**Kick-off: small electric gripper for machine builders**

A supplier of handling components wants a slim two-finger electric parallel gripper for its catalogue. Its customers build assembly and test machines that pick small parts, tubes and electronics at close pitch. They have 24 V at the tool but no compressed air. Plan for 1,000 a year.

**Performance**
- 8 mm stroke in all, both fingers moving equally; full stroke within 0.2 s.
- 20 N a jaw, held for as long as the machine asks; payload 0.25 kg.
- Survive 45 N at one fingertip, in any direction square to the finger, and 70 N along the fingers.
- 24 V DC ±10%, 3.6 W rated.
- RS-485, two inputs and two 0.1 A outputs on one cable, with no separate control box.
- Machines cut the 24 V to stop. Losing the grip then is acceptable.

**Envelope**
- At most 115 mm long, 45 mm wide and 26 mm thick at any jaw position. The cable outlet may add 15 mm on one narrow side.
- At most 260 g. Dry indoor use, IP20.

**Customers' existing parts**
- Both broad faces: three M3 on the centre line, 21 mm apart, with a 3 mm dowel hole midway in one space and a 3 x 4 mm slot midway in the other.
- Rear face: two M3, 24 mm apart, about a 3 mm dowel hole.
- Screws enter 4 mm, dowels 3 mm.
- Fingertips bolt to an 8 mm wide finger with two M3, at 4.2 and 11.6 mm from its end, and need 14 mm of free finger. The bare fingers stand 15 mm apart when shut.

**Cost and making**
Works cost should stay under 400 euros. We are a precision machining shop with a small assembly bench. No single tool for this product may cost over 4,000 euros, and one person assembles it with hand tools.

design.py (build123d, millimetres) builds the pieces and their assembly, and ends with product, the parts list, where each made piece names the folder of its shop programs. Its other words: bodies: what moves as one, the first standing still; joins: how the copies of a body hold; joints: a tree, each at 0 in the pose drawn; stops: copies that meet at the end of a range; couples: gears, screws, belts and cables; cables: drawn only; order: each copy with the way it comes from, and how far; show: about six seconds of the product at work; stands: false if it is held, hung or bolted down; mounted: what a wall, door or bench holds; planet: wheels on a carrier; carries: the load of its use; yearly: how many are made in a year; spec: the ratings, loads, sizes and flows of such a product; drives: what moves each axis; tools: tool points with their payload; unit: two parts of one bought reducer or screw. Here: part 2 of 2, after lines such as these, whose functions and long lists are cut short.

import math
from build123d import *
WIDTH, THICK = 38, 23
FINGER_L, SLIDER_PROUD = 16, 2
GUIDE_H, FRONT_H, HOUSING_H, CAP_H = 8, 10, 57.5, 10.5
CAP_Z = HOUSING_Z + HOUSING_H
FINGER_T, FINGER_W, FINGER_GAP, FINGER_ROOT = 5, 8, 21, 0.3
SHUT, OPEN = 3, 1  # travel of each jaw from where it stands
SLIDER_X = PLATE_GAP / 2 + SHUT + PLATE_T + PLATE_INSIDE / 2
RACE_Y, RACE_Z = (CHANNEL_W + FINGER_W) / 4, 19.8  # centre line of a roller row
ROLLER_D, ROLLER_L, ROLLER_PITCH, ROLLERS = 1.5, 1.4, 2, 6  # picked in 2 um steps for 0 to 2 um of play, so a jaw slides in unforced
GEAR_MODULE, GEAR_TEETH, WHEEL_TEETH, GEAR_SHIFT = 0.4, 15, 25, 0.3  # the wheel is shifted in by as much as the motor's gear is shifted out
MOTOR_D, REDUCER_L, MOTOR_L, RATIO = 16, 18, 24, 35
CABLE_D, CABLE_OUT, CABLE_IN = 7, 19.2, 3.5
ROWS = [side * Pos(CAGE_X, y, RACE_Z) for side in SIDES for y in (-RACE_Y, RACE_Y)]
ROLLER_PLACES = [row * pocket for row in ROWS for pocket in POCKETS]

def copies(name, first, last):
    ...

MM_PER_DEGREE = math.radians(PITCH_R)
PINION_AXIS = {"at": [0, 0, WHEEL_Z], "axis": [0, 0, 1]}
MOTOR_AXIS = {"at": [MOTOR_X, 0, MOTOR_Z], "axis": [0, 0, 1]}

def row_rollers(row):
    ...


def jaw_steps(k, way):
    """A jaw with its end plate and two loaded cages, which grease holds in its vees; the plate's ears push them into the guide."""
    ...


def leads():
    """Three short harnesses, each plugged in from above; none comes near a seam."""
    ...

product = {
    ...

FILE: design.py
    "joints": [
        {"name": "grip", "type": "hinge", "on": "frame", "moves": "pinion", **PINION_AXIS, "range": [-OPEN / MM_PER_DEGREE, SHUT / MM_PER_DEGREE]},
        {"name": "motor gear", "type": "hinge", "on": "frame", "moves": "motor gear", **MOTOR_AXIS},
        {"name": "rotor", "type": "hinge", "on": "frame", "moves": "rotor", **MOTOR_AXIS},
        {"name": "right jaw", "type": "slide", "on": "frame", "moves": "right jaw", "at": [SLIDER_X, 0, RACE_Z], "axis": [1, 0, 0], "range": [-SHUT, OPEN]},
        {"name": "left jaw", "type": "slide", "on": "frame", "moves": "left jaw", "at": [-SLIDER_X, 0, RACE_Z], "axis": [-1, 0, 0], "range": [-SHUT, OPEN]},
        *[{"name": f"cage {row}", "type": "slide", "on": "frame", "moves": f"cage {row}", "at": list(place.position), "axis": list(place.x_axis.direction), "range": [-SHUT / 2, OPEN / 2]} for row, place in enumerate(ROWS, 1)],
        *[{"name": f"roller {row}", "type": "hinge", "on": f"cage {row}", "moves": f"roller {row}", "at": list(place.position), "axis": list(place.z_axis.direction)} for row, place in enumerate(ROLLER_PLACES[::ROLLERS], 1)],
    ],
    "couples": [
        {"follows": "motor gear", "drive": "grip", "ratio": -WHEEL_TEETH / GEAR_TEETH, "between": ["Motor gear-1", "Wheel-1"]},
        {"follows": "rotor", "drive": "motor gear", "ratio": RATIO, "between": ["Motor rotor-1", "Reducer output-1"], "unit": True},
        {"follows": "right jaw", "drive": "grip", "ratio": -MM_PER_DEGREE, "between": ["Rack-1", "Pinion-1"]},
        {"follows": "left jaw", "drive": "grip", "ratio": -MM_PER_DEGREE, "between": ["Rack-2", "Pinion-1"]},
        *[{"follows": f"cage {row}", "drive": "right jaw" if row < 3 else "left jaw", "ratio": 0.5, "between": [row_rollers(row)[0], "Guide block-1"], "friction": True, "planet": True} for row in range(1, 5)],
        *[{"follows": f"roller {row}", "drive": "right jaw" if row < 3 else "left jaw", "ratio": math.degrees(1 / ROLLER_D) * (-1) ** row, "between": [row_rollers(row)[0], f"Jaw-{(row + 1) // 2}"], "friction": True, "planet": True} for row in range(1, 5)],
    ],
    "stops": [
        {"joint": "right jaw", "at": -SHUT, "between": ["Rack-1", "Guide block-1"]},
        {"joint": "left jaw", "at": -SHUT, "between": ["Rack-2", "Guide block-1"]},
        {"joint": "right jaw", "at": OPEN, "between": ["Rack-1", "Guide block-1"]},
        {"joint": "left jaw", "at": OPEN, "between": ["Rack-2", "Guide block-1"]},
    ],
    # 3.2 mN m x 35 x 80% x 25/15 x 97% is 0.145 N m at the pinion; both jaws at 20 N take 0.13 with the racks' friction, or 2.85 mN m at the rotor.
    # 5,250 rpm at the rotor is a stroke in 0.14 s.
    "drives": [{"joint": "grip", "by": ["Motor stator-1", "Motor rotor-1"], "rated": 0.14, "peak": 0.2, "speed": 540, "brake": False}],
    "tools": [{"on": "Jaw-1", "at": [FINGER_GAP / 2, 0, FINGER_L / 2], "payload_kg": 0.25}],  # held three times over by fingertips with friction 0.2
    # Rails: 24 V from the cable, 0.15 A rated and 0.8 A at most, through a 1 A time-lag fuse and a diode; 3.3 V, 0.1 A, from the LMR16006.
    # Cable: nine cores to socket J1 (+24 V, 0 V, RS-485 A and B, two outputs, two inputs and their common).
    # Inputs: optocoupled and floating; the common goes to 0 V for a PNP controller, to +24 V for an NPN one.
    # Outputs: 0.1 A each, from a ZXMS6004 low-side switch with current limit, heat cut-out and clamp, behind a resettable fuse.
    # Motor: 0.27 A rated and 0.38 A peak from the DRV8313 bridge, a shunt in each leg; three wires from J2.
    # Encoder: MT6701 on 3.3 V, read by the STM32G431 over I2C; four wires from J3.
    # Status light: 3.5 mA from a port pin, on the board behind the light pipe.
    # It has no brake, fan or stop button, as is usual at this size: the robot's controller cuts the 24 V, and the grip then lets go.
    # Where a part must not fall, the gripper is fed from a tool supply that stays on through a stop.
    "cables": leads(),
    "order": [
        {"put": ["Guide block-1"]},
        {"put": ["Bearing outer ring-1", "Bearing inner ring-1"], "from": [0, 0, 1], "travel": 5},
        *jaw_steps(1, 1),
        *jaw_steps(2, -1),
        {"group": "pinion", "steps": [
            {"put": ["Pinion-1"]},
            {"put": ["Wheel-1"], "from": [0, 0, 1], "travel": 8},
            {"put": ["Bearing outer ring-2", "Bearing inner ring-2"], "from": [0, 0, 1], "travel": 5}]},
        {"put": ["@pinion"], "from": [0, 0, 1], "travel": 10},
        {"group": "gear motor", "steps": [
            {"put": ["Reducer case-1", "Reducer output-1", "Motor stator-1", "Motor rotor-1"]},
            {"put": ["Motor gear-1"], "from": [0, 0, -1], "travel": 7},
            {"put": ["Encoder magnet-1"], "from": [0, 0, 1], "travel": 6},
            {"put": ["Encoder mount-1"], "from": [0, 0, 1], "travel": 8},
            {"put": ["Encoder board-1"], "from": [0, 0, 1], "travel": 5},
            {"put": copies("Encoder screw", 1, 2), "from": [0, 0, 1], "travel": 12}]},
        {"group": "board", "steps": [
            {"put": ["Controller board-1"]},
            {"put": ["Bridge chip-1", "Motor socket-1", "Encoder socket-1"], "from": [1, 0, 0], "travel": 5},
            {"put": ["Status LED-1", "Cable socket-1"], "from": [-1, 0, 0], "travel": 5}]},
        {"group": "controller", "steps": [
            {"put": ["Board bracket-1"]},
            {"put": ["Gap pad-1", *copies("Board spacer", 1, 2)], "from": [-1, 0, 0], "travel": 12},
            {"put": ["@board"], "from": [-1, 0, 0], "travel": 15},
            {"put": copies("Board screw", 1, 2), "from": [-1, 0, 0], "travel": 15}]},
        {"group": "drive", "steps": [
            {"put": ["Front section-1"]},
            {"put": copies("Front dowel", 1, 2), "from": [0, 0, 1], "travel": 18},
            {"put": ["@controller"], "from": [0, 0, 1], "travel": 8},
            {"put": copies("Bracket screw", 1, 2), "from": [0, 0, -1], "travel": 20},
            {"put": ["@gear motor"], "from": [0, 0, 1], "travel": 50},
            {"put": copies("Motor screw", 1, 2), "from": [0, 0, -1], "travel": 20},
            {"put": ["Motor plug-1", "Encoder plug-1"], "from": [0, 0, 1], "travel": 5}]},
        {"put": ["@drive"], "from": [0, 0, 1], "travel": 15},
        {"group": "housing", "steps": [
            {"put": ["Housing-1"]},
            {"put": copies("Cap dowel", 1, 2), "from": [0, 0, 1], "travel": 6},
            {"put": ["Light pipe-1"], "from": [-1, 0, 0], "travel": 10}]},
        {"put": ["@housing"], "from": [0, 0, 1], "travel": 60},
        {"put": copies("Guide screw", 1, 4), "from": [0, 0, -1], "travel": 45},
        {"group": "lead", "steps": [{"put": ["Cable-1"]}, {"put": ["Strain relief-1"], "from": [-1, 0, 0], "travel": 25}]},
        {"put": ["@lead"], "from": [0, 0, 1], "travel": 18},
        {"put": ["Cable plug-1"], "from": [0, 0, 1], "travel": 18},
        {"put": ["Rear cap-1"], "from": [0, 0, 1], "travel": 8},
        {"put": copies("Cap screw", 1, 4), "from": [0, 0, 1], "travel": 18},
    ],
    "show": [
        {"move": {"grip": -OPEN / MM_PER_DEGREE}, "seconds": 0.8},
        {"move": {"grip": SHUT / MM_PER_DEGREE}, "seconds": 1.4},
        {"move": {"grip": -OPEN / MM_PER_DEGREE}, "seconds": 1.4},
        {"move": {"grip": SHUT / MM_PER_DEGREE}, "seconds": 1.2},
        {"move": {"grip": 0}, "seconds": 1.2},
    ],
    "stands": False,
    "mounted": ["Housing-1"],
    "carries": [{"on": ["Jaw-1", "Jaw-2"], "newtons": 70}],
    "spec": {
        "grams": 220,
        "size": [WIDTH + CABLE_OUT, THICK, CAP_Z + CAP_H],
        "volts": 24, "watts": 3.6, "ip": 20,
        "work": [{"drive": "grip", "by": "motor", "out": "right jaw", "travel": SHUT + OPEN, "newtons": 20, "rated": 140}],
        "loads": [{"on": f"Jaw-{k}", "newtons": 45, "way": way, "at": [side * FINGER_GAP / 2, 0, 0]} for k, side in ((1, 1), (2, -1)) for way in ([side, 0, 0], [0, 1, 0])],
        "mates": [["Housing-1", "M3"], ["Jaw-1", "M3"], ["Rear cap-1", "M3"]],
    },
}
